**Background**

A university robotics club runs indoor pushing contests, in which two small robots try to shove each other out of a ring. It needs a wooden four-wheeled hobby robot with a plow that students can drive this season and mend between matches. One robot is built a year.

**Goals**

- Push with at least 10 N on the dry painted ring, and run freely at 0.2 m/s or more until the pack is flat.
- Turn on the spot, under radio control.
- Get under an opponent whose front edge clears the floor by 1.5 mm, and bear 0.5 kg of it on the plow.
- Take a 60 N rearward knock on the plow, on the front of the body or on a front wheel without damage.
- Run for 0.7 hours on a charge.
- When driving forward, notice the ring's light border, 50 mm wide, before a wheel leaves the ring.
- Show a red and a white team flag near the front, each turned by hand through at least half a turn.

**Constraints**

- Ready to start, it fits a space 370 mm square and 200 mm high, and weighs no more than 2.5 kg.
- It runs on an 11.1 V lithium pack with an XT60 connector, as the club's chargers require. The pack is charged outside the robot and must come out without dismantling the structure.
- One switch cuts all the motors, and a ramming opponent must not be able to hit it.
- Use is indoors and dry.
- Materials and bought parts should cost no more than €300. Students' labour is not counted.

The designer's answer:

**Grip sets the push**

I start with the push, because it fixes the weight and the number of driven wheels. I take a tyre friction of 0.7 and aim at 2.0 kg, which gives 0.7 × 2.0 × 9.81 = 13.7 N if every wheel drives. Two driven wheels and two idlers would be cheaper, but with half the weight on the driven axle they push only 6.9 N. So all four are driven, each by its own gearmotor.

For the wheels I buy 65 x 25 mm kit wheels with rubber tyres, which suit the cost aim. The motor is a 22 mm planetary type, 12 V, 90 rpm and 0.25 N m. Four of them give 4 × 0.25 / 0.0325 = 31 N at the tyres, so the tyres slip before the motors stall. If a push lifts one axle clear, the other two wheels need 0.22 N m each, still within the rating.

Linkage steering would add joints and could not turn the robot on the spot. I run the two sides at different speeds instead. The tyres must then scrub sideways, so I make the track, 307 mm, about twice the wheelbase of 150 mm. A wheel carries 4.9 N and resists sideways with 3.4 N, and about 3.4 × 75 / 153.5 = 1.7 N of drive at each tyre turns the robot.

**A slope that lifts and still fits**

The plow has to lift 0.5 kg with the grip available. With a friction of about 0.3 on its face, a 42° slope needs 4.9 × tan(42° + 17°) = 8 N. At 60° it would need 21 N, more than the tyres can give. A 30° slope lifts more easily, but to reach the same height it would stick out 68 mm further, and the robot would be 391 mm long. I choose 42°.

Bare plywood, at a friction near 0.5, would need 12.5 N and leave almost nothing over. So each plow plate gets a glued facing of 1 mm phenolic laminate. Its lower edge starts 2 mm behind the tip and is feathered at 15° down to a 0.2 mm step, so that an opponent rides up it.

The tip sits 0.5 mm above the floor. I split the plow into two plates, each sliding 1 mm either way on slotted screw holes, so that each tip can be set on a shim. Behind them a bevelled pine cleat fills the corner between deck, shield and plates and takes their screws. Two plywood ribs support the plates lower down, each standing astride a front motor with about 1.5 mm of clearance.

**Keeping knocks out of the gearboxes**

A wheel hung on an extended 4 mm motor shaft would be the simplest drive. At this track the tyre's middle runs 60 mm out from the gearbox's face, and a 60 N knock gives 60 × 60 / 6.28 = 573 MPa in such a shaft. It would bend.

So each wheel gets a C45 steel axle in two 8 x 12 x 3.5 mm ball bearings, 14 mm apart, in a turned aluminium housing. The gearbox only supplies torque. The outer bearing takes 60 × (35 + 14) / 14 = 210 N against a static rating of 270 N, and the axle's 6 mm neck sees about 97 MPa. One housing centres both the bearings and the gearbox's boss, so alignment does not depend on the woodwork.

The wheel's cap is closed and takes no screw. Its hub is therefore bonded with epoxy inside a sleeve on an aluminium adapter, which a set screw holds on a sunk flat of the axle. The bond covers π × 9 × 11 = 311 mm², and the largest drive torque loads it to about 0.3 MPa.

**An open bay in 10 mm plywood**

Two full-length side boards would be stiff, but they would shut the pack in, and the deck would have to come off to change it. I use four separate uprights, or cheeks. The tyres then leave an 85 mm gap, and the 35 mm wide pack slides out to the left once its strap is opened under the base. The fuse and the USB socket are reached through the same open sides.

Base, cheeks, rear wall, ribs, deck, shield and plow plates are all routed from 10 mm plywood. For one robot that needs no tooling, and students can mend it with glue and screws. The boards come to roughly 1.1 kg, so 15 mm plywood would add over half a kilogram and use up the mass limit. Routing rounds inside corners, so the deck's notches get small reliefs for the cheeks' square edges. Deck and shield are painted.

The flags stand on two fingers of the deck that reach through notches in the plow. Each turns on a turned brass pivot, which a side screw clamps. The stands are printed from nylon powder, and the flags are laser-cut ABS. The floor sensors sit on PETG brackets, printed on their sides so that they need no support.

**Power and wiring**

Each motor has its own driver, limited to 0.81 A. That is 0.45 N m, below the 0.5 N m that the gears bear. All four at the limit, with the electronics, draw about 3.5 A behind a 5 A fuse. A 1300 mAh pack lasts 0.7 h at a mean of 1.86 A.

One board on four standoffs carries the drivers, controller and radio. Its leads end in keyed plugs. The pack's plug has two poles and the switch's three, so they can't be swapped. A clip on the base grips the leads of the side plug, which is pushed on the pack's socket for a run. The main switch sits on a plate inside the rear wall, with its rocker 5 mm below the wall's outer face.

That recess stops a blunt opponent, but a nose small enough to enter the wall's 28 x 18 mm window could still reach the rocker and stop all four wheels. So a 3 mm ABS cover closes the window from outside. It turns on a screw at its left end, and a hole in its right end drops over a catch, a 2 mm ABS disc glued to the wall. A 60 N knock bends the cover inward by 60 × 28³ / (48 × 2200 × 67.5) = 0.2 mm, well short of the rocker. The cover's upper edge stands 4 mm above the wall, so that a finger can lift the right end off the catch, with about 3 N, and swing the cover up.

**Assembly and service**

Each drive is built on the bench and screwed to its cheek. The cheeks and ribs are glued and screwed to the base, with the deck laid in dry as a spacer. Rear wall, switch cover, electronics, deck with shield, cleat, plow, flags and wheels follow, and the pack goes in last. A hole under each drive lets a key reach the screw that couples axle and motor.

**Check against the brief**

- Push of 10 N: to be tested; 13.7 N if the friction is 0.7.
- Free speed: met; 0.28 m/s at 11.1 V and 0.23 m/s at 9 V.
- Turning and radio control: to be tested; the drive has ample torque.
- Getting under 1.5 mm: met; the nose's upper edge is 0.9 mm high with the tip set at 0.5 mm.
- 0.5 kg on the plow: met; it rests on ribs and cleat. At a tip's outer corner, 89 mm from the rib's nose, it bends the plate over the rib's 78 mm to 4.9 × 89 × 6 / (78 × 10²) = 0.3 MPa, and plywood bears over 20 MPa.
- 60 N knock: to be tested. Bearings and axle hold it, but the cheek's rear leg is only 3.9 mm wide beside the housing. Its bending has to be worked out before release, and the leg widened if it is too weak. A hard knock may also slide a plow plate up its slots until it meets the shield. That lifts the nose's upper edge to 1.5 mm, too high to get under, and the tip must then be reset. To stop the slide, each plate needs a shim against the shield, which isn't in the model yet.
- 0.7 h: to be tested.
- Border: met by geometry on a straight forward course. The tyre's crown runs 46 mm outside the sensor, which leaves 4 mm. A turn beside the border can swing a rear tyre √(75² + 157²) − 157 = 17 mm further out, so on a forward curve a wheel can leave the ring unnoticed. This stays open: each sensor must move at least 13 mm outward. Nothing looks to the rear, so reversing is the driver's risk.
- Flags: met; the left turns 301° and the right without end. The staffs are ornaments, and 10 N at the tip bends them for good.
- Size: met; 323 x 332 x 170 mm.
- Mass: met by estimate at 2.0 kg, to be weighed.
- Pack: met; 11.1 V with an XT60, and it comes out once its plug is pulled and the strap opened.
- Switch: met; it cuts all four drives, and the cover, latched shut in a match, keeps an opponent's nose off the rocker. The cover must be opened first, so a stop by hand takes a moment longer.
- Cost: not costed; materials and bought parts must be priced against the €300 before any are ordered. Routed plywood, kit wheels and stock gearmotors serve it; the turned drive parts work against it.

design.py (build123d, millimetres) builds the pieces and their assembly, and ends with product, the parts list, where each made piece names the folder of its shop programs. Its other words: bodies: what moves as one, the first standing still; joins: how the copies of a body hold; joints: a tree, each at 0 in the pose drawn; holds_by: the pair that keeps a setting, or hand, or load; flexible: thin and springy; stops: copies that meet at the end of a range; rolls: how it runs on the floor; cables: drawn only; order: each copy with the way it comes from, and how far; show: about six seconds of the product at work; along: threaded on before the wire is fixed; in_place: wound, tied or threaded where it sits; carries: the load of its use; yearly: how many are made in a year; spec: the ratings, loads, sizes and flows of such a product; drives: what moves each axis; tools: tool points with their payload. Part 1 of 2:

FILE: design.py
"""A plywood pushing robot with four driven wheels, a wedge, a shield and two flags.

The front axle lies over the origin, x runs to the rear and y to the robot's right.
"""
import math

from build123d import *


UP = (Align.CENTER, Align.CENTER, Align.MIN)
DOWN = (Align.CENTER, Align.CENTER, Align.MAX)
LEFT, RIGHT = -1, 1
SIDES = (LEFT, RIGHT)

# Axles
WHEEL_D = 65
AXLE_Z = WHEEL_D / 2
WHEELBASE = 150
AXLES = (0, WHEELBASE)
CORNERS = [(x, side) for x in AXLES for side in SIDES]
WHEEL_NAMES = ("front left", "front right", "rear left", "rear right")
WHEEL_CLOCK = (-19, -4, -21, -18)  # of each set screw, from upright toward the rear

# Plywood and its joints
PLY = 10
PLAY = 0.2
ROUTER_D = 4
INNER_R = ROUTER_D / 2 + 0.2  # inside corners keep the cutter's radius
SCREW_D = 3
CLEAR_D = 3.2
PILOT_D = 2.1
SINK_D = 2 * SCREW_D
FRAME_SCREW_L = 25
SHORT_SCREW_L = 20
PILOT_DEPTH = FRAME_SCREW_L - PLY + 2
SHORT_PILOT_DEPTH = SHORT_SCREW_L - PLY + 1
ROW_HOLE_D = 10

# Cheeks: four uprights that carry the drives and hold the deck between them
BASE_Z = 10
BASE_TOP = BASE_Z + PLY
DECK_TOP = 80
DECK_Z = DECK_TOP - PLY
CHEEK_IN = 97
CHEEK_OUT = CHEEK_IN + PLY
CHEEK_FRONT, CHEEK_REAR = -22, 15  # from the axle
CHEEK_SLOT = 22.2
CHEEK_TOE = 4  # the thin rear leg curls under the bearing housing to a wide glued foot
CHEEK_GAP = 0.5  # to the deck's notches
CHEEK_SCREW_X = -5
CHEEK_SCREW = (CHEEK_SCREW_X, DECK_Z + PLY / 2 - AXLE_Z)
CHEEK_FOOT_X = (CHEEK_FRONT - CHEEK_SLOT / 2) / 2  # screw from below
CHEEK_SPARE_HOLE = (3, 31)  # in the right cheeks

# Base and rear wall
BASE_FRONT = CHEEK_FRONT - 1
BASE_REAR = WHEELBASE + CHEEK_REAR
BASE_HALF = 109
BASE_EDGE_HOLES = ((57, LEFT), (81, RIGHT))
BASE_EDGE_HOLE_DEPTH = 8
BASE_WINDOWS = [(3, 0, 28, 68), (56, 0, 38, 124), (132, -52, 42, 22), (132, 52, 42, 22)]  # middle and size; they save weight and air the board
WINDOW_R = 4
KEY_HOLE_D = 4  # under each drive, for the key of its coupling screw
WALL_HALF = 114
WALL_H = 37
WALL_SCREW_PITCH, WALL_SCREW_COUNT = 50, 4  # between the base's openings

# Deck, with the two flag shelves as its front fingers. It stays on in use: pack, fuse and USB socket are reached through the open sides
DECK_HALF = 131
DECK_WAIST = CHEEK_IN - PLAY
DECK_LEAD_IN = 2  # under the edges of its notches
DECK_FRONT = -35  # under the wedge
SHELF_FRONT = -68
SHELF_IN = 95
DECK_ROW_X, DECK_ROW_PITCH, DECK_ROW_COUNT = 148, 15.5, 11
WING_HOLE = (113, 119)
DECK_PILOT_DEPTHS = {0: PILOT_DEPTH, WHEELBASE: SHORT_PILOT_DEPTH}  # by axle: the rear screws end short of the row of holes

# Shield
SHIELD_X = -11
SHIELD_HALF = 110
SHIELD_H = 90
SHIELD_ROW_Z, SHIELD_ROW_PITCH, SHIELD_ROW_COUNT = 72, 16, 12
SHIELD_SCREWS_Y = (-75, 0, 75)  # from under the deck
LAMINATE = 1
EYE_OUTLINE = [(76, 75), (28, 56), (26, 51), (31, 47), (40, 50)]

# Wedge; lengths along the slope run from the tip
SLOPE = 42
COS, SIN = math.cos(math.radians(SLOPE)), math.sin(math.radians(SLOPE))
PLATE_L = 164
SEAM = 0.4
TIP_GAP = 0.5
TIP_SET = 1  # each plate slides so far either way on slots, to set its tip on a shim
TIP_LAND = 0.5
TIP_BEVEL = 30  # underneath
FACING_INSET = 2
FACING_LAND, FACING_BEVEL = 0.2, 15  # its lower edge is feathered, so that an opponent rides up it
NOTCH_FROM, NOTCH_TO = 98, 132
NOTCH_IN = SHELF_IN - 0.5
NOTCH_CORNERS = [(NOTCH_FROM, NOTCH_IN), (NOTCH_TO, NOTCH_IN)]
DOME_SCREW = (149, 60)
DOME_D, DOME_L, DOME_CLEAR, DOME_PILOT = 4.8, 22, 5, 3.4
SUNK_SCREW = (141, 91)
SUNK_D, SUNK_L, SUNK_CLEAR, SUNK_PILOT = 3.5, 20, 4, 2.5
SUNK_MOUTH, SUNK_OPENING = 2 * SUNK_D, 7.5
WEDGE_LOAD, RAM = 0.5, 60  # kg of an opponent that rides up the wedge, and N of its knock
WEDGE_X = SHIELD_X - (PLATE_L + TIP_SET) * COS  # slid right up, the plates meet the shield
WEDGE_Z = TIP_GAP - (PLY - TIP_LAND) * COS
WEDGE = Location((WEDGE_X, 0, WEDGE_Z), (0, -SLOPE, 0))

# Cleat and ribs under the wedge
CLEAT_HALF = 102
CLEAT_LAND = 2
CLEAT_SCREW_Y, CLEAT_SCREW_Z = 30, 7
RIB_Y = 45
RIB_BOTTOM = 14
RIB_NOSE = 4
RIB_ARCH_D = 25  # astride the front motor
RIB_REAR = -BASE_FRONT
RIB_FEET_X = (-17.5, 17.5)
RIB_WINDOW_Z, RIB_WINDOW_REAR, RIB_WEB = (27, 52), -23, 10

# Planetary gearmotor, 22 mm, inside the bay
MOTOR_D, MOTOR_GEAR_L = 22, 21.7
MOTOR_CAN_D, MOTOR_CAN_L, MOTOR_RING_D = 21.9, 32, 22.06
MOTOR_BOSS_D, MOTOR_BOSS_H = 12, 2
MOTOR_PCD, MOTOR_TAP, MOTOR_PITCH, MOTOR_TAP_DEPTH = 17, 2.5, 0.45, 4
SHAFT_D, SHAFT_L, SHAFT_FLAT, SHAFT_FLAT_L = 4, 12, 3.5, 8
MOTOR_TAG_R, MOTOR_TAG_L = 7.2, 6
MOTOR_TORQUE, MOTOR_AMPS, MOTOR_PEAK = 0.25, 0.45, 0.5  # rated N m and A, and the N m that its gears bear
LIMIT_AMPS = 0.81  # each motor's own driver allows no more
DRIVE_PEAK = round(MOTOR_TORQUE * LIMIT_AMPS / MOTOR_AMPS, 2)
PACK_VOLTS = 11.1
WHEEL_RPM = 90 * PACK_VOLTS / 12
M3, M3_PITCH, M3_SINK = 3, 0.5, 6.7

# Bearing housing: its bright nose stands out of the cheek. Its two ball bearings carry the wheel, so that the gearbox gives torque only:
# the outer one takes 50 N in a push and 210 N in a knock, and is rated 540 N running and 270 N static. Heights run outward from the gearbox's face
NOSE_D, NOSE_Y, NOSE_EDGE = 22, 120, 0.3
FLANGE_T, FLANGE_HALF, FLANGE_BELOW, FLANGE_ABOVE, FLANGE_R = 5, 14, 12, 21, 5.5  # on the cheek's inner face
FLANGE_HOLES = [(FLANGE_ABOVE - FLANGE_R, side * (FLANGE_HALF - FLANGE_R)) for side in SIDES]  # up and along from the axle
FLANGE_SCREW_D, FLANGE_SCREW_L, FLANGE_CLEAR, FLANGE_PILOT = 3.5, 13, 3.8, 2.5
FLANGE_PILOT_DEPTH = FLANGE_SCREW_L - FLANGE_T + 0.5
FLANGE_RECESS_D, FLANGE_RECESS = MOTOR_D + 0.2, 1.5  # takes the gearbox
MOTOR_FACE_Y = CHEEK_IN - FLANGE_T + FLANGE_RECESS
HOUSING_L = NOSE_Y - MOTOR_FACE_Y
BEARING_BORE, BEARING_D, BEARING_W, BEARING_INNER_D, BEARING_OUTER_BORE = 8, 12, 3.5, 9.2, 11  # MR128
BEARINGS_Z = (9, HOUSING_L - BEARING_W)
BEARING_SEAT = BEARING_D + 0.02  # H7, with retaining compound; the inner seat also centres the gearbox's boss
FACE_SCREW_L, FACE_CLEAR, FACE_HEAD_D = 30, 2.7, 4.5  # four, from the nose into the gearbox's face
FACE_HOLES = [(place.position.X, place.position.Y) for place in PolarLocations(MOTOR_PCD / 2, 4, 45)]
ACCESS_D = 3  # from below, to the coupling screw

# Axle, from the motor's shaft through the bearings and the adapter into the wheel
AXLE_HEAD_D, AXLE_HEAD_FROM, AXLE_HEAD_TO = 11, 2.5, 8.5
ABUTMENT_D = 9  # bears on a bearing's inner ring only
AXLE_JOURNAL_D, AXLE_JOURNAL_TO = BEARING_BORE + 0.005, HOUSING_L - 0.2
AXLE_BORE, AXLE_BORE_TO, AXLE_DRILL, AXLE_DRILL_TO = SHAFT_D + 0.02, 12.5, 3.8, 13.5
AXLE_EDGE, AXLE_CENTRE = 0.3, 1.2  # the centre hole stays in the stub's end
COUPLING_Z, COUPLING_SCREW_L = (AXLE_HEAD_FROM + AXLE_HEAD_TO) / 2, 4
AXLE_FLAT_R, AXLE_FLAT_L = 2.5, 4  # sunk, so that even a slack set screw keeps the wheel on
SOCKET_D, SOCKET_FLATS, SOCKET_DEPTH = 5.4, 3.7, 9  # the kit wheel's double-flat (TT motor) socket
STUB_D, STUB_FLATS, STUB_L = SOCKET_D - 0.05, SOCKET_FLATS - 0.05, 8.5

# Hub adapter; heights run outward from the outer bearing, on which it stops
ADAPTER_GAP = 1
ADAPTER_D, ADAPTER_L = 25, 17
ADAPTER_RECESS_D, ADAPTER_RECESS_TO = 22.6, 3.5  # covers the heads of the face screws
ADAPTER_BORE = 6
ADAPTER_EDGE = 0.3
SLEEVE_D, SLEEVE_L, SLEEVE_BORE = 13, 11, 9.2  # inside the wheel, whose hub is bonded in it with epoxy
SET_SCREW_Z, SET_SCREW_L = 7.5, 10
AXLE_END_D = ADAPTER_BORE - 0.03
STUB_Z = HOUSING_L + ADAPTER_L - 0.2

# Kit wheel; heights run outward from the end of its hub
HUB_D, HUB_PROUD = 9, 4
TYRE_W = 25
WHEEL_OUT = HUB_PROUD + TYRE_W
RIM_D, RIM_SEAT_D, RIM_BORE, RIM_MOUTH, RIM_LIP = 52, 48, 44, 47, 1.5
SPOKES, SPOKE_TIP, SPOKE_VALLEY_R, SPOKE_T, SPOKE_SUNK, SPOKE_RIB = 5, 4.5, 11.5, 2.5, 1.5, 1.2
DISH_D, DISH_DEPTH, CAP_D = 15, 2.5, 8.5
DIMPLE_D, DIMPLE_DEPTH, DIMPLE_R = 1.5, 0.3, 16.5
SHOULDER_R, CROWN_W = 30, 7
TREAD_DEPTH, TREAD_W, TREAD_COUNT, TREAD_SLANT = 0.8, 1.1, 24, 30

# Flags
FLAG_X, FLAG_Y = -54, 112
PIVOT_D, PIVOT_HOLE, PIVOT_L = 6, 6.4, 9.5
PIVOT_GROOVE_D, PIVOT_GROOVE_W = 4, 3  # takes the side screw's tip
PIVOT_FLANGE_D, PIVOT_FLANGE_H = 14, 1
SPIGOT_D, SPIGOT_L, SPIGOT_HOLE = 5, 3, 5.4
PIVOT_EDGE = 0.3
SIDE_SCREW_D, SIDE_SCREW_L, SIDE_PILOT = 4, 25, 3.1  # the pilot clears the screw's core, so that it can't wedge the plies apart
DISC_D, DISC_H, DISC_EDGE = 19, 5.5, 1.5
STAFF_D, STAFF_L, STAFF_ROOT, STAFF_BLEND = 4, 33, 2.8, 1  # an ornament: 10 N at its tip bends it for good
STAFF_LEAN = {LEFT: 46, RIGHT: 0}  # the left staff lies back just clear of the wedge
FLAG_TURN = {LEFT: 0, RIGHT: 12}
LEFT_FLAG_RANGE = (-283, 18.5)  # until the flag lies on the wedge
FLAG_L, FLAG_H, FLAG_T = 17, 11, 1
FLAG_GROOVE = FLAG_T + 0.4

# Controller board on standoffs
BOARD_X = 56
BOARD_L, BOARD_W, BOARD_T, BOARD_R = 60, 120, 1.6, 3
BOARD_HOLE_D, BOARD_HOLE_PITCH = 3.2, (50, 90)
BOARD_HOLES = [(sx * BOARD_HOLE_PITCH[0] / 2, sy * BOARD_HOLE_PITCH[1] / 2) for sx in SIDES for sy in SIDES]
STANDOFF_L, STANDOFF_AF = 12, 5.5
STANDOFF_SCREW_L, BOARD_SCREW_L = 16, 6
BOARD_Z = BASE_TOP + STANDOFF_L
XH_PITCH, XH_DEPTH, XH_H = 2.5, 5.8, 9.8  # JST XH, mated
VH_PITCH, VH_DEPTH, VH_H, VH_PIN_HOLE = 3.96, 8.5, 16.5, 1.7  # JST VH, mated
SOCKETS = {  # the middle of the pin row on the board, its turn, the poles and their pitch
    "J1": (-12, -53, 180, 2, VH_PITCH),  # side plug
    "J2": (23, -33, 90, 3, VH_PITCH),  # switch, on the outer poles of three, so that its plug and the pack's can't be swapped
    "J4": (-24, -15, 270, 2, XH_PITCH),  # front left motor
    "J5": (-24, 4, 270, 2, XH_PITCH),  # front right motor
    "J6": (24, -15, 90, 2, XH_PITCH),  # rear left motor
    "J7": (24, 4, 90, 2, XH_PITCH),  # rear right motor
    "J8": (-25, -33, 90, 3, XH_PITCH),  # left floor sensor
    "J9": (-25, 33, 90, 3, XH_PITCH),  # right floor sensor
}
POWER_SOCKETS, MOTOR_SOCKETS, SENSOR_SOCKETS = ("J1", "J2"), ("J4", "J5", "J6", "J7"), ("J8", "J9")
SWITCH_PINS = (1, 3)
POWER_WIRE, MOTOR_WIRE, SENSOR_WIRE = 2.2, 1.7, 1.6  # over the insulation of 1, 0.33 and 0.25 mm2

# Pack, pad and strap. The strap opens under the base, and the pack slides out of the left side to be balance-charged
PACK_X = 108
PACK_L, PACK_W, PACK_H = 72, 35, 22
PAD_T = 2
STRAP_W, STRAP_T = 20, 1.5
STRAP_SLOT_L, STRAP_SLOT_W = 26, 5
PACK_SOCKET_AT, BALANCE_AT = (110, -78), (100, -56)  # both lie on the base
BALANCE_POLES, BALANCE_L, BALANCE_T = 4, 7.5, 4.1  # JST XH

# Main switch, on a plate inside the rear wall: its rocker lies 5 under the face that opponents ram
SWITCH_Y, SWITCH_Z = 0, 33
SWITCH_L, SWITCH_W, SWITCH_RIM, SWITCH_DEPTH, SWITCH_TILT = 21, 15, 2, 12.5, 10
SWITCH_CUT_L, SWITCH_CUT_W = 19.2, 13
SWITCH_CUT_EXTRA = 0.2  # on the length, for its snap wedges in a panel over 1.5 thick
SWITCH_TABS, SWITCH_TAB_W, SWITCH_TAB_L = (0, 7), 4.8, 7.5
SWITCH_WINDOW = (28, 18)
SWITCH_PLATE_L, SWITCH_PLATE_W, SWITCH_PLATE_T, SWITCH_PLATE_R = 54, 24, 2, 3
SWITCH_SCREW_PITCH = 44
TAPPING_D, TAPPING_L, TAPPING_PILOT = 2.9, 9.5, 2.4  # the pilot is for plastics

# Cover over the switch's window, on the wall's outer face. It turns on a screw at its left end; its right end is lifted off a glued catch and swung up
COVER_L, COVER_W, COVER_T, COVER_UP = 84, 30, 3, 3  # it lies a little above the switch's middle, so that its upper edge gives a finger hold
COVER_HOLE_Y, COVER_CATCH_D, COVER_CATCH_HOLE = 32, 9, 10
COVER_PILOT_DEPTH = TAPPING_L - COVER_T + 1

SENSOR_X, SENSOR_Y, SENSOR_Z = -99, 99, 14  # the screw hole; the head looks down 12 further out
SENSOR_L, SENSOR_W, SENSOR_T = 32, 14, 1.6
SENSOR_HEAD, SENSOR_SOCKET = (6, 10, 7), (7, 10, 5)
BRACKET_W, BRACKET_FENCE, BRACKET_TAB_T, BRACKET_TAB_R = 24, 2.4, 3, 1  # the fences keep the sensor from swivelling
BRACKET_SCREW_S, BRACKET_TAB_TO, BRACKET_SCREW_PITCH = 64, 70, 14  # along the slope, and across
BRACKET_PILOT_DEPTH = TAPPING_L - BRACKET_TAB_T + 1

# XT60 side plug, by which the robot takes its pack, and the clip that grips its leads
PLUG_AT, PLUG_WAY = (87, -127, 19), (0.12, -1, -0.12)
PLUG_W, PLUG_H, PLUG_L, PLUG_KEY, PLUG_WALL = 16, 8, 16, 2.5, 0.9
PLUG_PITCH, PLUG_PIN_D, PLUG_MOUTH, PLUG_SLEEVE_D, PLUG_SLEEVE_L = 7.2, 3.5, 8, 4.6, 7
PLUG_GRIP_DEPTH, PLUG_RIBS, PLUG_RIB_PITCH = 0.3, 4, 1.5
CLIP_AT = (60, -76)
CLIP_D, CLIP_W, CLIP_T, CLIP_BEND, CLIP_HOLE, CLIP_HX, CLIP_END = 4, 10, 1.2, 1, 4.4, 10, 15  # it squeezes the two leads by 0.4
CLIP_LEGS = 2 * CLIP_T + 0.2
CLIP_SCREW_D, CLIP_SCREW_L, CLIP_PILOT = 3.9, 13, 2.8
WASHER_D, WASHER_HOLE, WASHER_T = 9, 4.3, 0.8


def under_wedge(z):
    """The x at which the plates' underside passes height z."""
    return WEDGE_X + (z - WEDGE_Z) * COS / SIN


def mirrored(half):
    """A whole outline from its half on the +y side."""
    return half + [(x, -y) for x, y in reversed(half)]


def row(pitch, count):
    return [(k - (count - 1) / 2) * pitch for k in range(count)]


def seat(at, way):
    """The place of a screw or a hole whose head looks that way."""
    return Location(Plane(origin=at, z_dir=way))


def inboard(axle):
    """The way along x from an axle to the middle of the bay."""
    return 1 if axle < WHEELBASE / 2 else -1


def socket_pin(reference, number):
    """Where a socket's pin lies on the board."""
    x, y, turn, poles, pitch = SOCKETS[reference]
    along = row(pitch, poles)[number - 1]
    return x + along * math.cos(math.radians(turn)), y + along * math.sin(math.radians(turn))


# Outlines and hole patterns
BASE_OUTLINE = mirrored([(BASE_REAR, BASE_HALF), (BASE_FRONT, BASE_HALF)])
BASE_WOOD_SCREWS = [(x + CHEEK_FOOT_X, side * (CHEEK_IN + PLY / 2)) for x, side in CORNERS] + [(x, side * RIB_Y) for x in RIB_FEET_X for side in SIDES]
BASE_KEY_HOLES = [(x, side * (MOTOR_FACE_Y + COUPLING_Z)) for x, side in CORNERS]
BASE_STANDOFFS = [(BOARD_X + x, y) for x, y in BOARD_HOLES]
BASE_STRAP_SLOTS = [(PACK_X + side * (PACK_W + STRAP_SLOT_W) / 2, 0) for side in SIDES]
CLIP_SCREW = (CLIP_AT[0], CLIP_AT[1] - CLIP_HX)
CHEEK_PILOTS = [(along, up) for up, along in FLANGE_HOLES]

DECK_CHEEK_CORNERS = [(x, DECK_WAIST) for x in (WHEELBASE + CHEEK_FRONT - CHEEK_GAP, CHEEK_REAR + CHEEK_GAP, CHEEK_FRONT - CHEEK_GAP)]
DECK_NOTCHES = [(DECK_CHEEK_CORNERS[2][0], DECK_CHEEK_CORNERS[1][0]), (DECK_CHEEK_CORNERS[0][0], BASE_REAR + PLY)]  # from and to along x; the rear one is open
DECK_OUTLINE = mirrored([
    (BASE_REAR, DECK_WAIST), DECK_CHEEK_CORNERS[0], (DECK_CHEEK_CORNERS[0][0], DECK_HALF),
    (DECK_CHEEK_CORNERS[1][0], DECK_HALF), DECK_CHEEK_CORNERS[1], DECK_CHEEK_CORNERS[2], (DECK_CHEEK_CORNERS[2][0], DECK_HALF),
    (SHELF_FRONT, DECK_HALF), (SHELF_FRONT, SHELF_IN), (DECK_FRONT, SHELF_IN),
])
RELIEF_IN = 1.4
DECK_RELIEFS = [(x + way * RELIEF_IN, side * (y + RELIEF_IN)) for (x, y), way in zip(DECK_CHEEK_CORNERS, (1, -1, 1)) for side in SIDES]
DECK_BIG_HOLES = [(DECK_ROW_X, y) for y in row(DECK_ROW_PITCH, DECK_ROW_COUNT)] + [(WING_HOLE[0], side * WING_HOLE[1]) for side in SIDES]
DECK_PIVOTS = [(FLAG_X, side * FLAG_Y) for side in SIDES]
DECK_SHIELD_SCREWS = [(SHIELD_X + PLY / 2, y) for y in SHIELD_SCREWS_Y]
SIDE_PILOT_DEPTH = DECK_HALF - FLAG_Y

SHIELD_HOLES = [(y, SHIELD_ROW_Z) for y in row(SHIELD_ROW_PITCH, SHIELD_ROW_COUNT)]
SHIELD_CLEAT_SCREWS = [(side * CLEAT_SCREW_Y, CLEAT_SCREW_Z) for side in SIDES]
WALL_SCREWS = [(y, PLY / 2) for y in row(WALL_SCREW_PITCH, WALL_SCREW_COUNT)]
WALL_SWITCH = (SWITCH_Y, SWITCH_Z - BASE_Z)
WALL_PLATE_SCREWS = [(SWITCH_Y + side * SWITCH_SCREW_PITCH / 2, WALL_SWITCH[1]) for side in SIDES]
WALL_COVER_SCREW = (SWITCH_Y - COVER_HOLE_Y, WALL_SWITCH[1])

RIB_OUTLINE = [
    (under_wedge(RIB_BOTTOM + RIB_NOSE), RIB_BOTTOM), (BASE_FRONT - 2 * INNER_R, RIB_BOTTOM), (BASE_FRONT - 2 * INNER_R, BASE_TOP),
    (RIB_REAR, BASE_TOP), (RIB_REAR, DECK_Z), (under_wedge(DECK_Z), DECK_Z), (under_wedge(RIB_BOTTOM + RIB_NOSE), RIB_BOTTOM + RIB_NOSE),
]
RIB_WINDOW = [(RIB_WINDOW_REAR, z) for z in RIB_WINDOW_Z] + [(under_wedge(z) + RIB_WEB / SIN, z) for z in reversed(RIB_WINDOW_Z)]
BRACKET_SCREWS = [(BRACKET_SCREW_S, SENSOR_Y + y) for y in row(BRACKET_SCREW_PITCH, 2)]  # on the right plate
CLEAT_W = SHIELD_X - under_wedge(DECK_TOP)
CLEAT_H = CLEAT_W * SIN / COS
CLEAT_SECTION = [(0, 0), (0, CLEAT_H - CLEAT_LAND * SIN / COS), (-CLEAT_LAND, CLEAT_H - CLEAT_LAND * SIN / COS), (CLEAT_LAND * COS / SIN - CLEAT_W, CLEAT_LAND), (CLEAT_LAND * COS / SIN - CLEAT_W, 0)]
CLEAT_AT = Vector(SHIELD_X, 0, DECK_TOP)
CLEAT_PILOTS = [  # place, the way the screw's head looks, diameter, depth
    *[((WEDGE * Pos(s, side * y)).position - CLEAT_AT, Vector(-SIN, 0, COS), d, depth) for side in SIDES
      for (s, y), d, depth in ((DOME_SCREW, DOME_PILOT, DOME_L - PLY - LAMINATE + 1), (SUNK_SCREW, SUNK_PILOT, SUNK_L))],
    *[(Vector(0, y, z), Vector(1, 0, 0), PILOT_D, SHORT_PILOT_DEPTH) for y, z in SHIELD_CLEAT_SCREWS],
]


def plate_outline(inset=0):
    """The right wedge plate, or its facing, with the notch for the flag shelf."""
    inner, outer = SEAM / 2, DECK_HALF - inset
    return [(inset, inner), (PLATE_L, inner), (PLATE_L, outer), (NOTCH_TO, outer), (NOTCH_TO, NOTCH_IN), (NOTCH_FROM, NOTCH_IN), (NOTCH_FROM, outer), (inset, outer)]


def corners_at(sketch, points):
    return [v for v in sketch.vertices() if any(math.dist((v.X, v.Y), p) < 0.01 for p in points)]


# Plywood frame

def make_base():
    with BuildPart() as base:
        with BuildSketch():
            Polygon(*BASE_OUTLINE, align=None)
            with Locations(*BASE_STRAP_SLOTS):
                SlotOverall(STRAP_SLOT_L, STRAP_SLOT_W, rotation=90, mode=Mode.SUBTRACT)
            for x, y, length, width in BASE_WINDOWS:
                with Locations((x, y)):
                    RectangleRounded(length, width, WINDOW_R, mode=Mode.SUBTRACT)
            with Locations(CLIP_SCREW):
                Circle(CLIP_PILOT / 2, mode=Mode.SUBTRACT)
            with Locations(*BASE_KEY_HOLES):
                Circle(KEY_HOLE_D / 2, mode=Mode.SUBTRACT)
        extrude(amount=PLY)
        with Locations(*[seat((x, y, 0), (0, 0, -1)) for x, y in BASE_WOOD_SCREWS]):
            CounterSinkHole(CLEAR_D / 2, SINK_D / 2, PLY, 90)
        with Locations(*[seat((x, y, 0), (0, 0, -1)) for x, y in BASE_STANDOFFS]):
            CounterSinkHole(CLEAR_D / 2, M3_SINK / 2, PLY, 90)
        with Locations(*[seat((BASE_REAR, y, z), (1, 0, 0)) for y, z in WALL_SCREWS]):
            Hole(PILOT_D / 2, PILOT_DEPTH)
        with Locations(*[seat((x, side * BASE_HALF, PLY / 2), (0, side, 0)) for x, side in BASE_EDGE_HOLES]):
            Hole(PILOT_D / 2, BASE_EDGE_HOLE_DEPTH)
    return base.part


def make_left_cheek():
    """Lies on its inner face, with the axle at the origin."""
    foot, top = BASE_TOP - AXLE_Z, DECK_TOP - AXLE_Z
    with BuildPart() as cheek:
        with BuildSketch():
            with Locations((CHEEK_FRONT, foot)):
                Rectangle(CHEEK_REAR - CHEEK_FRONT, top - foot, align=Align.MIN)
            Circle(CHEEK_SLOT / 2, mode=Mode.SUBTRACT)
            with Locations((-CHEEK_SLOT / 2, foot)):
                Rectangle(CHEEK_SLOT / 2 + CHEEK_TOE, -foot, align=Align.MIN, mode=Mode.SUBTRACT)
        extrude(amount=PLY)
        with Locations((*CHEEK_SCREW, PLY)):
            CounterSinkHole(CLEAR_D / 2, SINK_D / 2, PLY, 90)
        with Locations(*[seat((x, y, 0), (0, 0, -1)) for x, y in CHEEK_PILOTS]):
            Hole(FLANGE_PILOT / 2, FLANGE_PILOT_DEPTH)
        with Locations(seat((CHEEK_FOOT_X, foot, PLY / 2), (0, -1, 0))):
            Hole(PILOT_D / 2, PILOT_DEPTH)
    return cheek.part


def make_right_cheek():
    with BuildPart() as cheek:
        add(make_left_cheek())
        mirror(about=Plane.XY.offset(PLY / 2), mode=Mode.REPLACE)
        with Locations(CHEEK_SPARE_HOLE):
            Hole(PILOT_D / 2)
    return cheek.part


def make_rear_wall():
    with BuildPart() as wall:
        with BuildSketch():
            Rectangle(2 * WALL_HALF, WALL_H, align=(Align.CENTER, Align.MIN))
            with Locations(WALL_SWITCH):
                RectangleRounded(*SWITCH_WINDOW, INNER_R, mode=Mode.SUBTRACT)
            with Locations(*WALL_PLATE_SCREWS):
                Circle(PILOT_D / 2, mode=Mode.SUBTRACT)
        extrude(amount=PLY)
        with Locations((*WALL_COVER_SCREW, PLY)):
            Hole(PILOT_D / 2, COVER_PILOT_DEPTH)
        with Locations(*[(x, y, PLY) for x, y in WALL_SCREWS]):
            CounterSinkHole(CLEAR_D / 2, SINK_D / 2, PLY, 90)
    return wall.part


def deck_plan():
    with BuildSketch() as plan:
        Polygon(*DECK_OUTLINE, align=None)
        fillet(corners_at(plan, [(DECK_FRONT, side * SHELF_IN) for side in SIDES]), INNER_R)
    return plan.sketch


def make_deck():
    with BuildPart() as deck:
        with BuildSketch():
            add(deck_plan())
            with Locations(*DECK_RELIEFS):
                Circle(ROUTER_D / 2, mode=Mode.SUBTRACT)  # reliefs for the cheeks' square edges
            with Locations(*DECK_BIG_HOLES):
                Circle(ROW_HOLE_D / 2, mode=Mode.SUBTRACT)
            with Locations(*DECK_PIVOTS):
                Circle(PIVOT_HOLE / 2, mode=Mode.SUBTRACT)
        extrude(amount=PLY)
        with BuildSketch():  # lead-in for the cheeks
            for front, rear in DECK_NOTCHES:
                with GridLocations(0, 2 * DECK_HALF, 1, 2), Locations(((front + rear) / 2, 0)):
                    RectangleRounded(rear - front + 2 * DECK_LEAD_IN, 2 * (DECK_HALF - DECK_WAIST + DECK_LEAD_IN), INNER_R + DECK_LEAD_IN)
        extrude(amount=DECK_LEAD_IN, taper=45, mode=Mode.SUBTRACT)
        with Locations(*[seat((x, y, 0), (0, 0, -1)) for x, y in DECK_SHIELD_SCREWS]):
            CounterSinkHole(CLEAR_D / 2, SINK_D / 2, PLY, 90)
        for x, depth in DECK_PILOT_DEPTHS.items():
            with Locations(*[seat((x + CHEEK_SCREW_X, side * DECK_WAIST, PLY / 2), (0, side, 0)) for side in SIDES]):
                Hole(PILOT_D / 2, depth)
        with Locations(*[seat((FLAG_X, side * DECK_HALF, PLY / 2), (0, side, 0)) for side in SIDES]):
            Hole(SIDE_PILOT / 2, SIDE_PILOT_DEPTH)
    return deck.part


def make_shield():
    with BuildPart() as shield:
        with BuildSketch():
            Rectangle(2 * SHIELD_HALF, SHIELD_H, align=(Align.CENTER, Align.MIN))
            with Locations(*SHIELD_HOLES):
                Circle(ROW_HOLE_D / 2, mode=Mode.SUBTRACT)
        extrude(amount=PLY)
        with Locations(*[(x, y, PLY) for x, y in SHIELD_CLEAT_SCREWS]):
            CounterSinkHole(CLEAR_D / 2, SINK_D / 2, PLY, 90)
        with Locations(*[seat((y, 0, PLY / 2), (0, -1, 0)) for y in SHIELD_SCREWS_Y]):
            Hole(PILOT_D / 2, PILOT_DEPTH)
    return shield.part


def make_eye():
    """An offcut of the wedge's laminate, grey on both faces; turned over, it gives the other eye."""
    with BuildPart() as eye:
        with BuildSketch() as plan:
            Polygon(*EYE_OUTLINE, align=None)
            fillet(plan.vertices(), 0.5)
        extrude(amount=LAMINATE)
    return eye.part


# Wedge

def make_rib():
    with BuildPart() as rib:
        with BuildSketch() as side_view:
            Polygon(*RIB_OUTLINE, align=None)
            Polygon(*RIB_WINDOW, align=None, mode=Mode.SUBTRACT)
            fillet(corners_at(side_view, [RIB_OUTLINE[2]]), INNER_R)
            fillet(corners_at(side_view, RIB_WINDOW), WINDOW_R)
            with Locations((0, BASE_TOP)):
                SlotCenterToCenter(2 * (AXLE_Z - BASE_TOP), RIB_ARCH_D, rotation=90, mode=Mode.SUBTRACT)
        extrude(amount=PLY)
        with Locations(*[seat((x, BASE_TOP, PLY / 2), (0, -1, 0)) for x in RIB_FEET_X]):
            Hole(PILOT_D / 2, PILOT_DEPTH)
    return rib.part


def make_cleat():
    with BuildPart() as cleat:
        with BuildSketch(Plane.XZ):
            Polygon(*CLEAT_SECTION, align=None)
        extrude(amount=CLEAT_HALF, both=True)
        for at, way, d, depth in CLEAT_PILOTS:
            with Locations(seat(at, way)):
                Hole(d / 2, depth)
    return cleat.part


def make_right_plate():
    bevel = PLY - TIP_LAND
    with BuildPart() as plate:
        with BuildSketch() as plan:
            Polygon(*plate_outline(), align=None)
            fillet(corners_at(plan, NOTCH_CORNERS), INNER_R)
            with Locations(DOME_SCREW):
                SlotCenterToCenter(2 * TIP_SET, DOME_CLEAR, mode=Mode.SUBTRACT)
            with Locations(SUNK_SCREW):
                SlotCenterToCenter(2 * TIP_SET, SUNK_CLEAR, mode=Mode.SUBTRACT)
        extrude(amount=PLY)
        with BuildSketch(Plane.XZ):
            Polygon((0, 0), (bevel / math.tan(math.radians(TIP_BEVEL)), 0), (0, bevel), align=None)
        extrude(amount=-DECK_HALF, mode=Mode.SUBTRACT)
        mouth = [edge for edge in plate.edges().group_by(Axis.Z)[-1] if math.dist((edge.center().X, edge.center().Y), SUNK_SCREW) < SUNK_CLEAR]
        chamfer(mouth, (SUNK_MOUTH - SUNK_CLEAR) / 2)
        with Locations(*[seat((x, y, 0), (0, 0, -1)) for x, y in BRACKET_SCREWS]):
            Hole(PILOT_D / 2, BRACKET_PILOT_DEPTH)
    return plate.part


def make_left_plate():
    with BuildPart() as plate:
        add(make_right_plate())
        mirror(about=Plane.XZ, mode=Mode.REPLACE)
    return plate.part


def make_right_facing():
    run = (LAMINATE - FACING_LAND) / math.tan(math.radians(FACING_BEVEL))
    with BuildPart() as facing:
        with BuildSketch() as plan:
            Polygon(*plate_outline(FACING_INSET), align=None)
            fillet(corners_at(plan, NOTCH_CORNERS), INNER_R)
            with Locations(DOME_SCREW):
                SlotCenterToCenter(2 * TIP_SET, DOME_CLEAR, mode=Mode.SUBTRACT)
            with Locations(SUNK_SCREW):
                SlotCenterToCenter(2 * TIP_SET, SUNK_OPENING, mode=Mode.SUBTRACT)
        extrude(amount=LAMINATE)
        with BuildSketch(Plane.XZ):
            Polygon((FACING_INSET, FACING_LAND), (FACING_INSET + run, LAMINATE), (FACING_INSET, LAMINATE), align=None)
        extrude(amount=-DECK_HALF, mode=Mode.SUBTRACT)
    return facing.part


def make_left_facing():
    with BuildPart() as facing:
        add(make_right_facing())
        mirror(about=Plane.XZ, mode=Mode.REPLACE)
    return facing.part


def make_sensor_bracket():
    """Lies on its side, with the sensor's screw over the origin, and fits under either plate. The sensor's board sits between its two fences."""
    pocket = SENSOR_W + 2 * PLAY
    half, tip = pocket / 2 + BRACKET_FENCE, Vector(WEDGE_X - SENSOR_X, WEDGE_Z - SENSOR_Z)
    slope, under = Vector(COS, SIN), Vector(SIN, -COS) * BRACKET_TAB_T
    nose, root = (-half - tip.X) / COS, (half - tip.X - under.X) / COS  # along the slope
    with BuildPart() as bracket:
        with BuildSketch() as side_view:
            Polygon((-half, -SENSOR_T), (half, -SENSOR_T), tip + slope * root + under, tip + slope * BRACKET_TAB_TO + under,
                    tip + slope * BRACKET_TAB_TO, tip + slope * nose, align=None)
            fillet(side_view.vertices().sort_by(Axis.Y)[-2:], BRACKET_TAB_R)
            Rectangle(pocket, SENSOR_T, align=(Align.CENTER, Align.MAX), mode=Mode.SUBTRACT)
        extrude(amount=BRACKET_W)
        with Locations(seat((0, 0, BRACKET_W / 2), (0, -1, 0))):
            Hole(TAPPING_PILOT / 2)
        with Locations(*[seat(tip + slope * BRACKET_SCREW_S + (0, 0, BRACKET_W / 2 + z), -under) for z in row(BRACKET_SCREW_PITCH, 2)]):
            Hole(CLEAR_D / 2, BRACKET_TAB_T)
    return bracket.part


# Drives; their pieces lie along z, with x upward

def flange_plan():
    with BuildSketch() as plan:
        with Locations((-FLANGE_BELOW, 0)):
            RectangleRounded(FLANGE_BELOW + FLANGE_ABOVE, 2 * FLANGE_HALF, FLANGE_R, align=(Align.MIN, Align.CENTER))
    return plan.sketch


def make_bearing_housing():
    """The gearbox's face lies on z = 0."""
    inner, outer = BEARINGS_Z
    seat_r, land = BEARING_SEAT / 2, BEARING_OUTER_BORE / 2
    with BuildPart() as housing:
        Cylinder(NOSE_D / 2, HOUSING_L, align=UP)
        chamfer(housing.edges().group_by(Axis.Z)[-1], NOSE_EDGE)
        extrude(Pos(0, 0, -FLANGE_RECESS) * flange_plan(), FLANGE_T)
        Cylinder(FLANGE_RECESS_D / 2, FLANGE_RECESS, align=DOWN, mode=Mode.SUBTRACT)
        with BuildSketch(Plane.XZ):
            Polygon((0, 0), (seat_r + NOSE_EDGE, 0), (seat_r, NOSE_EDGE), (seat_r, inner + BEARING_W), (land, inner + BEARING_W),
                    (land, outer), (seat_r, outer), (seat_r, HOUSING_L - NOSE_EDGE), (seat_r + NOSE_EDGE, HOUSING_L), (0, HOUSING_L), align=None)
        revolve(axis=Axis.Z, mode=Mode.SUBTRACT)
        with Locations(*FACE_HOLES):
            Hole(FACE_CLEAR / 2)
        with Locations(*FLANGE_HOLES):
            Hole(FLANGE_CLEAR / 2)
        with Locations(seat((-NOSE_D / 2, 0, COUPLING_Z), (-1, 0, 0))):
            Hole(ACCESS_D / 2, NOSE_D / 2)
    return housing.part


def drill_point(diameter):
    return diameter / 2 / math.tan(math.radians(70))


def axle_profile():
    """Diameters and heights from the head to the stub's end."""
    edge, end = AXLE_EDGE, STUB_Z + STUB_L
    return [(AXLE_HEAD_D, AXLE_HEAD_FROM), (AXLE_HEAD_D, AXLE_HEAD_TO), (ABUTMENT_D, AXLE_HEAD_TO), (ABUTMENT_D, BEARINGS_Z[0]), (AXLE_JOURNAL_D, BEARINGS_Z[0]),
            (AXLE_JOURNAL_D, AXLE_JOURNAL_TO - edge), (AXLE_JOURNAL_D - 2 * edge, AXLE_JOURNAL_TO), (AXLE_END_D, AXLE_JOURNAL_TO),
            (AXLE_END_D, STUB_Z - edge), (STUB_D, STUB_Z), (STUB_D, end - edge), (STUB_D - 2 * edge, end)]


def make_axle():
    """Both set screws and the stub's flats look along x."""
    bore, drill, end = AXLE_BORE / 2, AXLE_DRILL / 2, STUB_Z + STUB_L
    with BuildPart() as axle:
        with BuildSketch(Plane.XZ):
            Polygon(*[(d / 2, z) for d, z in axle_profile()], (AXLE_CENTRE, end), (0, end - AXLE_CENTRE), (0, AXLE_DRILL_TO + drill_point(AXLE_DRILL)), (drill, AXLE_DRILL_TO),
                    (drill, AXLE_BORE_TO), (bore, AXLE_BORE_TO), (bore, AXLE_HEAD_FROM + AXLE_EDGE), (bore + AXLE_EDGE, AXLE_HEAD_FROM), align=None)
        revolve(axis=Axis.Z)
        with Locations(*[(side * (STUB_FLATS + STUB_D) / 2, 0, STUB_Z) for side in SIDES]):
            Box(STUB_D, STUB_D, STUB_L, align=UP, mode=Mode.SUBTRACT)
        with Locations((AXLE_FLAT_R + AXLE_END_D / 2, 0, HOUSING_L + SET_SCREW_Z)):
            Box(AXLE_END_D, AXLE_END_D, AXLE_FLAT_L, mode=Mode.SUBTRACT)
        with Locations(seat((AXLE_HEAD_D / 2, 0, COUPLING_Z), (1, 0, 0))):
            Hole(M3 / 2, AXLE_HEAD_D / 2)
    return axle.part


def make_hub_adapter():
    """Its boss stands on z = 0; the set screw looks along x."""
    edge, end = ADAPTER_EDGE, ADAPTER_L + SLEEVE_L
    with BuildPart() as adapter:
        with Locations((0, 0, ADAPTER_GAP)):
            Cylinder(ADAPTER_D / 2, ADAPTER_L - ADAPTER_GAP, align=UP)
        chamfer(adapter.edges().filter_by(GeomType.CIRCLE), edge)
        Cylinder(ADAPTER_RECESS_D / 2, ADAPTER_RECESS_TO, align=UP, mode=Mode.SUBTRACT)
        Cylinder(ABUTMENT_D / 2, ADAPTER_RECESS_TO, align=UP)
        with Locations((0, 0, ADAPTER_L)):
            Cylinder(SLEEVE_D / 2, SLEEVE_L, align=UP)
        chamfer(adapter.edges().group_by(Axis.Z)[-1], edge)
        with BuildSketch(Plane.XZ):
            Polygon((0, 0), (ADAPTER_BORE / 2 + edge, 0), (ADAPTER_BORE / 2, edge), (ADAPTER_BORE / 2, ADAPTER_L), (SLEEVE_BORE / 2, ADAPTER_L),
                    (SLEEVE_BORE / 2, end - edge), (SLEEVE_BORE / 2 + edge, end), (0, end), align=None)
        revolve(axis=Axis.Z, mode=Mode.SUBTRACT)
        with Locations(seat((ADAPTER_D / 2, 0, SET_SCREW_Z), (1, 0, 0))):
            Hole(M3 / 2, ADAPTER_D / 2)
    return adapter.part


def make_bearing_inner_ring():
    with BuildPart() as ring:
        Cylinder(BEARING_INNER_D / 2, BEARING_W, align=UP)
        Hole(BEARING_BORE / 2)
    return ring.part


def make_bearing_outer_ring():
    """With the balls and seals, which lie a little under its faces."""
    with BuildPart() as ring:
        Cylinder(BEARING_D / 2, BEARING_W, align=UP)
        Hole(BEARING_INNER_D / 2 + 0.05)
        with Locations((0, 0, 0), (0, 0, BEARING_W)):
            Cylinder(BEARING_OUTER_BORE / 2, 0.6, mode=Mode.SUBTRACT)
    return ring.part


def make_gearbox():
    with BuildPart() as box:
        Cylinder(MOTOR_D / 2, MOTOR_GEAR_L, align=DOWN)
        chamfer(box.edges().filter_by(GeomType.CIRCLE), 0.4)
        with BuildSketch(Plane.XY.offset(-MOTOR_TAP_DEPTH - 1), Plane.XY.offset(2 - MOTOR_GEAR_L)):
            Circle(MOTOR_D / 2)
            Circle(MOTOR_D / 2 - 0.4, mode=Mode.SUBTRACT)
        extrude(amount=0.5, mode=Mode.SUBTRACT)  # joints of front cover, ring gear and motor flange
        Cylinder(MOTOR_BOSS_D / 2, MOTOR_BOSS_H, align=UP)
        with Locations(*FACE_HOLES):
            Hole(MOTOR_TAP / 2, MOTOR_TAP_DEPTH)
        Cylinder(SHAFT_D / 2 + 0.1, 2 * MOTOR_TAP_DEPTH, mode=Mode.SUBTRACT)
    return box.part


def make_motor():
    end = -MOTOR_GEAR_L - MOTOR_CAN_L
    with BuildPart() as motor:
        with Locations((0, 0, end)):
            Cylinder(MOTOR_CAN_D / 2, MOTOR_CAN_L, align=UP)
        fillet(motor.edges().group_by(Axis.Z)[0], 0.6)
        with Locations((0, 0, end + 0.45 * MOTOR_CAN_L)):
            Cylinder(MOTOR_RING_D / 2, 0.6 * MOTOR_CAN_L)  # flux ring rolled round the can
        with Locations((0, 0, end)):
            Cylinder(3.5, 2, align=DOWN)  # rear bearing
            with GridLocations(2 * MOTOR_TAG_R, 0, 2, 1):
                Box(0.5, 2, MOTOR_TAG_L, align=DOWN)  # solder tags
    return motor.part


def make_motor_shaft():
    with BuildPart() as shaft:
        with Locations((0, 0, -MOTOR_TAP_DEPTH)):
            Cylinder(SHAFT_D / 2, SHAFT_L + MOTOR_TAP_DEPTH, align=UP)
        chamfer(shaft.edges().group_by(Axis.Z)[-1], 0.4)
        with Locations((SHAFT_FLAT, 0, SHAFT_L)):
            Box(SHAFT_D, SHAFT_D, SHAFT_FLAT_L, align=DOWN, mode=Mode.SUBTRACT)
    return shaft.part


def make_rim():
    lip, seat_r, bore, mouth = RIM_D / 2, RIM_SEAT_D / 2, RIM_BORE / 2, RIM_MOUTH / 2
    face, pitch = WHEEL_OUT - SPOKE_SUNK, 360 / SPOKES
    valley = Vector(SPOKE_VALLEY_R, 0).rotate(Axis.Z, pitch / 2)
    with BuildPart() as rim:
        with BuildSketch(Plane.XZ):
            Polygon((bore, HUB_PROUD), (lip, HUB_PROUD), (lip, HUB_PROUD + RIM_LIP), (seat_r, HUB_PROUD + RIM_LIP), (seat_r, WHEEL_OUT - RIM_LIP),
                    (lip, WHEEL_OUT - RIM_LIP), (lip, WHEEL_OUT), (mouth, WHEEL_OUT), (mouth - 0.5, face - SPOKE_SUNK), (bore, face - SPOKE_SUNK), align=None)
        revolve(axis=Axis.Z)
        with BuildSketch(Plane.XY.offset(face)) as star:
            with PolarLocations(0, SPOKES, pitch / 2):
                Polygon((0, 0), (valley.X, -valley.Y), (mouth, -SPOKE_TIP / 2), (mouth, SPOKE_TIP / 2), (valley.X, valley.Y), align=None)
            fillet([v for v in star.vertices() if abs(math.hypot(v.X, v.Y) - SPOKE_VALLEY_R) < 0.01], 3)
        extrude(amount=-SPOKE_T)
        with Locations((0, 0, face - SPOKE_T)):
            with PolarLocations(seat_r / 2, SPOKES, pitch / 2):
                Box(bore, SPOKE_RIB, TYRE_W / 2, align=DOWN)
            Cylinder(DISH_D / 2 + 1, DISH_DEPTH, align=DOWN)
        with Locations((0, 0, face)):
            Cone(DISH_D / 2 - 1.5, DISH_D / 2, DISH_DEPTH, align=DOWN, mode=Mode.SUBTRACT)
            with PolarLocations(DIMPLE_R, SPOKES, pitch / 2):
                Cylinder(DIMPLE_D / 2, DIMPLE_DEPTH, align=DOWN, mode=Mode.SUBTRACT)
        Cylinder(HUB_D / 2, face - DISH_DEPTH, align=UP)
        Cylinder(CAP_D / 2, face - 0.5, align=UP)
        with BuildSketch():
            Circle(SOCKET_D / 2)
            Rectangle(SOCKET_FLATS, SOCKET_D, mode=Mode.INTERSECT)
        extrude(amount=SOCKET_DEPTH, mode=Mode.SUBTRACT)
    return rim.part


def tyre_section(less):
    """The tyre's section, or what is left of it under the tread's grooves."""
    middle, crown, shoulder = HUB_PROUD + TYRE_W / 2, WHEEL_D / 2 - less, SHOULDER_R - less
    with BuildSketch(Plane.XZ) as section:
        with BuildLine():
            Polyline((RIM_SEAT_D / 2, middle), (RIM_SEAT_D / 2, WHEEL_OUT - RIM_LIP), (RIM_D / 2, WHEEL_OUT - RIM_LIP), (RIM_D / 2, WHEEL_OUT), (shoulder - 2, WHEEL_OUT))
            TangentArc((shoulder - 2, WHEEL_OUT), (shoulder + 1, WHEEL_OUT - 2.5), tangent=(1, 0))
            TangentArc((crown, middle + CROWN_W / 2), (shoulder + 1, WHEEL_OUT - 2.5), tangent=(0, 1))
            Polyline((crown, middle + CROWN_W / 2), (crown, middle), (RIM_SEAT_D / 2, middle))
        make_face()
        mirror(about=Plane.XZ.offset(-middle))
    return section.sketch


def make_tyre():
    middle = HUB_PROUD + TYRE_W / 2
    with BuildPart() as tyre:
        revolve(tyre_section(0), Axis.Z)
        with Locations((0, 0, middle)):
            Cylinder(WHEEL_D, TREAD_W, mode=Mode.SUBTRACT)  # centre groove
        for side in SIDES:
            with PolarLocations(WHEEL_D / 2, TREAD_COUNT, side * 90 / TREAD_COUNT):
                with Locations(Location((0, 0, middle + side * 0.27 * TYRE_W), (side * TREAD_SLANT, 0, 0))):
                    Box(10, TREAD_W, 0.36 * TYRE_W, mode=Mode.SUBTRACT)  # slanted grooves
        revolve(tyre_section(TREAD_DEPTH), Axis.Z)
    return tyre.part


# Flags

def make_flag_pivot():
    """Its flange lies on z = 0."""
    with BuildPart() as pivot:
        Cylinder(PIVOT_D / 2, PIVOT_L, align=DOWN)
        Cylinder(PIVOT_FLANGE_D / 2, PIVOT_FLANGE_H, align=UP)
        Cylinder(SPIGOT_D / 2, PIVOT_FLANGE_H + SPIGOT_L, align=UP)
        ends = pivot.edges().filter_by(GeomType.CIRCLE).group_by(Axis.Z)
        chamfer(ends[0] + ends[-1], PIVOT_EDGE)
        with BuildSketch(Plane.XZ):
            with Locations((PIVOT_GROOVE_D / 2, -PLY / 2)):
                Rectangle(PIVOT_D, PIVOT_GROOVE_W, align=(Align.MIN, Align.CENTER))
        revolve(axis=Axis.Z, mode=Mode.SUBTRACT)
    return pivot.part


def staff_place(side):
    return Location((0, 0, STAFF_ROOT), (0, STAFF_LEAN[side], 0))


def flag_stand(side):
    with BuildPart() as stand:
        Cylinder(DISC_D / 2, DISC_H, align=UP)
        fillet(stand.edges().group_by(Axis.Z)[-1], DISC_EDGE)
        chamfer(stand.edges().group_by(Axis.Z)[0], DISC_EDGE / 2)
        with Locations(staff_place(side)):
            Cylinder(STAFF_D / 2, STAFF_L, align=UP)
        fillet(stand.faces().filter_by_position(Axis.Z, DISC_H - 0.01, DISC_H + 0.01)[0].inner_wires()[0].edges(), STAFF_BLEND)
        with Locations(staff_place(side) * Pos(0, 0, STAFF_L)):
            Box(FLAG_GROOVE, STAFF_D, FLAG_H + 1, align=(Align.CENTER, Align.MAX, Align.MAX), mode=Mode.SUBTRACT)
        Cylinder(SPIGOT_HOLE / 2, SPIGOT_L + PLAY, align=UP, mode=Mode.SUBTRACT)
    return stand.part


def make_left_flag_stand():
    return flag_stand(LEFT)


def make_right_flag_stand():
    return flag_stand(RIGHT)


def make_flag():
    with BuildPart() as flag:
        with BuildSketch():
            Rectangle(FLAG_L, FLAG_H, align=Align.MIN)
        extrude(amount=FLAG_T)
    return flag.part


# Electrics

def make_controller_board():
    with BuildPart() as board:
        with BuildSketch():
            RectangleRounded(BOARD_L, BOARD_W, BOARD_R)
            with Locations(*BOARD_HOLES):
                Circle(BOARD_HOLE_D / 2, mode=Mode.SUBTRACT)
            with Locations(*[socket_pin(name, pin) for name in POWER_SOCKETS for pin in range(1, SOCKETS[name][3] + 1)]):
                Circle(VH_PIN_HOLE / 2, mode=Mode.SUBTRACT)
        extrude(amount=BOARD_T)
    return board.part


def make_switch_plate():
    with BuildPart() as plate:
        with BuildSketch():
            RectangleRounded(SWITCH_PLATE_L, SWITCH_PLATE_W, SWITCH_PLATE_R)
            Rectangle(SWITCH_CUT_L + SWITCH_CUT_EXTRA, SWITCH_CUT_W, mode=Mode.SUBTRACT)  # the cut-out of a 21 x 15 rocker switch
            with GridLocations(SWITCH_SCREW_PITCH, 0, 2, 1):
                Circle(CLEAR_D / 2, mode=Mode.SUBTRACT)
        extrude(amount=SWITCH_PLATE_T)
    return plate.part

def make_switch_cover():
    """Its inner face lies on z = 0, with the switch's middle at the origin."""
    with BuildPart() as cover:
        with BuildSketch():
            with Locations((0, COVER_UP)):
                RectangleRounded(COVER_L, COVER_W, SWITCH_PLATE_R)
            with Locations((-COVER_HOLE_Y, 0)):
                Circle(CLEAR_D / 2, mode=Mode.SUBTRACT)
            with Locations((COVER_HOLE_Y, 0)):
                Circle(COVER_CATCH_HOLE / 2, mode=Mode.SUBTRACT)
        extrude(amount=COVER_T)
    return cover.part


def make_cover_catch():
    """An offcut of the switch plate."""
    with BuildPart() as catch:
        Cylinder(COVER_CATCH_D / 2, SWITCH_PLATE_T, align=UP)
    return catch.part


def make_switch_housing():
    end = SWITCH_CUT_L / 2 - 0.2
    with BuildPart() as housing:
        Box(SWITCH_L, SWITCH_W, SWITCH_RIM, align=UP)
        fillet(housing.edges().filter_by(Axis.Z), 1)
        chamfer(housing.faces().sort_by(Axis.Z)[-1].edges(), 0.5)
        Box(SWITCH_CUT_L - 0.3, SWITCH_CUT_W - 0.3, SWITCH_DEPTH, align=DOWN)
        with BuildSketch(Plane.XZ):  # snap wedges at both ends
            Polygon((end, -0.8), (end + 0.75, -2.9), (end, -0.65 * SWITCH_DEPTH), align=None)
            mirror(about=Plane.YZ)
        extrude(amount=0.22 * SWITCH_CUT_W, both=True)
        with Locations((0, 0, -4.6)):  # well for the rocker
            Box(SWITCH_CUT_L - 2.3, SWITCH_CUT_W - 1.7, SWITCH_L, align=UP, mode=Mode.SUBTRACT)
        with Locations(Location((0, 0, SWITCH_RIM / 2), (90, 0, 0))):
            Cylinder(0.65, SWITCH_CUT_W - 0.8, mode=Mode.SUBTRACT)  # the rocker's pivots snap in here
        with Locations(*[(x, 0, -SWITCH_DEPTH) for x in SWITCH_TABS]):
            Box(0.8, SWITCH_TAB_W, SWITCH_TAB_L, align=DOWN)
    return housing.part


def make_switch_rocker():
    r, slope, top = SWITCH_CUT_L / 2 - 1.3, math.tan(math.radians(SWITCH_TILT)), SWITCH_RIM / 2 + 0.3
    with BuildPart() as level:
        with BuildSketch(Plane.XZ):
            Circle(r)
            Polygon((0, top), (r, top + r * slope), (r, -2), (-r, -2), (-r, top + r * slope), align=None, mode=Mode.INTERSECT)
        extrude(amount=SWITCH_CUT_W / 2 - 1, both=True)
        Cylinder(0.6, SWITCH_CUT_W - 0.9, rotation=(90, 0, 0))
        with BuildSketch(Plane(Location((0.55 * r, 0, top + 0.55 * r * slope), (0, -SWITCH_TILT, 0)))):
            Rectangle(r * 0.4, 0.6)  # on
        extrude(amount=-0.2, mode=Mode.SUBTRACT)
        with BuildSketch(Plane(Location((-0.55 * r, 0, top + 0.55 * r * slope), (0, SWITCH_TILT, 0)))):
            Circle(r * 0.2)  # off
            Circle(r * 0.2 - 0.5, mode=Mode.SUBTRACT)
        extrude(amount=-0.2, mode=Mode.SUBTRACT)
    with BuildPart() as rocker:
        with Locations(Location((0, 0, SWITCH_RIM / 2), (0, -SWITCH_TILT, 0))):
            add(level.part)
    return rocker.part


def connector(poles, pitch, depth, high):
    """A keyed wire-to-board socket with its plug in it; the pin row runs along x."""
    with BuildPart() as pair:
        Box((poles + 1) * pitch, depth, 0.7 * high, align=UP)
        Box((poles + 0.4) * pitch, 0.7 * depth, high, align=UP)
        with Locations((0, depth / 2, 0.4 * high)):
            Box(pitch, 1.2, 0.5 * high, align=UP)  # key
    return pair.part


def make_power_connector():
    return connector(2, VH_PITCH, VH_DEPTH, VH_H)


def make_switch_connector():
    return connector(3, VH_PITCH, VH_DEPTH, VH_H)


def make_motor_connector():
    return connector(2, XH_PITCH, XH_DEPTH, XH_H)


def make_sensor_connector():
    return connector(3, XH_PITCH, XH_DEPTH, XH_H)


def make_pack():
    with BuildPart() as pack:
        Box(PACK_W, PACK_L, PACK_H, align=UP)
        fillet(pack.edges().filter_by(Axis.Y), 2)
    return pack.part


def make_pack_pad():
    with BuildPart() as pad:
        Box(PACK_W - 2, PACK_L - 2, PAD_T, align=UP)
    return pad.part


def make_strap():
    """Closed round the pack, its pad and the base, whose underside is z = 0."""
    high = PLY + PAD_T + PACK_H
    with BuildPart() as strap:
        with BuildSketch(Plane.XZ):
            with Locations((0, high / 2)):
                RectangleRounded(PACK_W + 2 * STRAP_T, high + 2 * STRAP_T, STRAP_T)
                Rectangle(PACK_W, high, mode=Mode.SUBTRACT)
        extrude(amount=STRAP_W / 2, both=True)
    return strap.part


def make_floor_sensor():
    """The back of its board lies on z = 0, with the screw hole at the origin."""
    with BuildPart() as sensor:
        Box(SENSOR_L, SENSOR_W, SENSOR_T, align=DOWN)
        with Locations((1 - SENSOR_L / 2, 0, -SENSOR_T)):
            Box(*SENSOR_HEAD, align=(Align.MIN, Align.CENTER, Align.MAX))
        with Locations((SENSOR_L / 2, 0, -SENSOR_T)):
            Box(*SENSOR_SOCKET, align=(Align.MAX, Align.CENTER, Align.MAX))
        Hole(CLEAR_D / 2)
    return sensor.part


def xt60_section(less):
    with BuildSketch() as section:
        Rectangle(PLUG_W - 2 * less, PLUG_H - 2 * less)
        chamfer(section.vertices().group_by(Axis.X)[0], PLUG_KEY - less / 2)
    return section.sketch


def xt60_body(length):
    """Its back lies on z = 0, with the sleeved solder cups behind it."""
    with BuildPart() as body:
        extrude(xt60_section(0), length)
        with GridLocations(PLUG_PITCH, 0, 2, 1):
            Cylinder(PLUG_SLEEVE_D / 2, PLUG_SLEEVE_L / 2, align=DOWN)
        with Locations(*[(PLUG_KEY / 2, side * PLUG_H / 2, PLUG_MOUTH / 2 + z) for side in SIDES for z in row(PLUG_RIB_PITCH, PLUG_RIBS)]):
            Box(PLUG_W / 2, 2 * PLUG_GRIP_DEPTH, PLUG_RIB_PITCH / 2, mode=Mode.SUBTRACT)  # finger grips
    return body.part


def make_side_plug():
    """XT60, male."""
    with BuildPart() as plug:
        add(xt60_body(PLUG_L))
        extrude(Pos(0, 0, PLUG_L) * xt60_section(PLUG_WALL), -PLUG_MOUTH, mode=Mode.SUBTRACT)
        with GridLocations(PLUG_PITCH, 0, 2, 1):
            Cylinder(PLUG_PIN_D / 2, PLUG_L - 1, align=UP)
    return plug.part


def make_pack_socket():
    """XT60, female: its nose fits the side plug's mouth."""
    with BuildPart() as socket:
        add(xt60_body(PLUG_L - PLUG_MOUTH))
        extrude(xt60_section(PLUG_WALL + 0.1), PLUG_L - PLAY)
        with Locations((0, 0, PLUG_L)), GridLocations(PLUG_PITCH, 0, 2, 1):
            Hole(PLUG_PIN_D / 2, PLUG_MOUTH)
    return socket.part


def make_balance_plug():
    """Lies flat; its leads enter at y = 0."""
    with BuildPart() as plug:
        Box((BALANCE_POLES + 0.4) * XH_PITCH, BALANCE_L, BALANCE_T, align=(Align.CENTER, Align.MAX, Align.MIN))
        with Locations((0, 0, BALANCE_T)), GridLocations((BALANCE_POLES - 1) * XH_PITCH, 0, 2, 1):
            Box(0.8, BALANCE_L, 0.7, align=(Align.CENTER, Align.MAX, Align.MIN))  # keys
    return plug.part
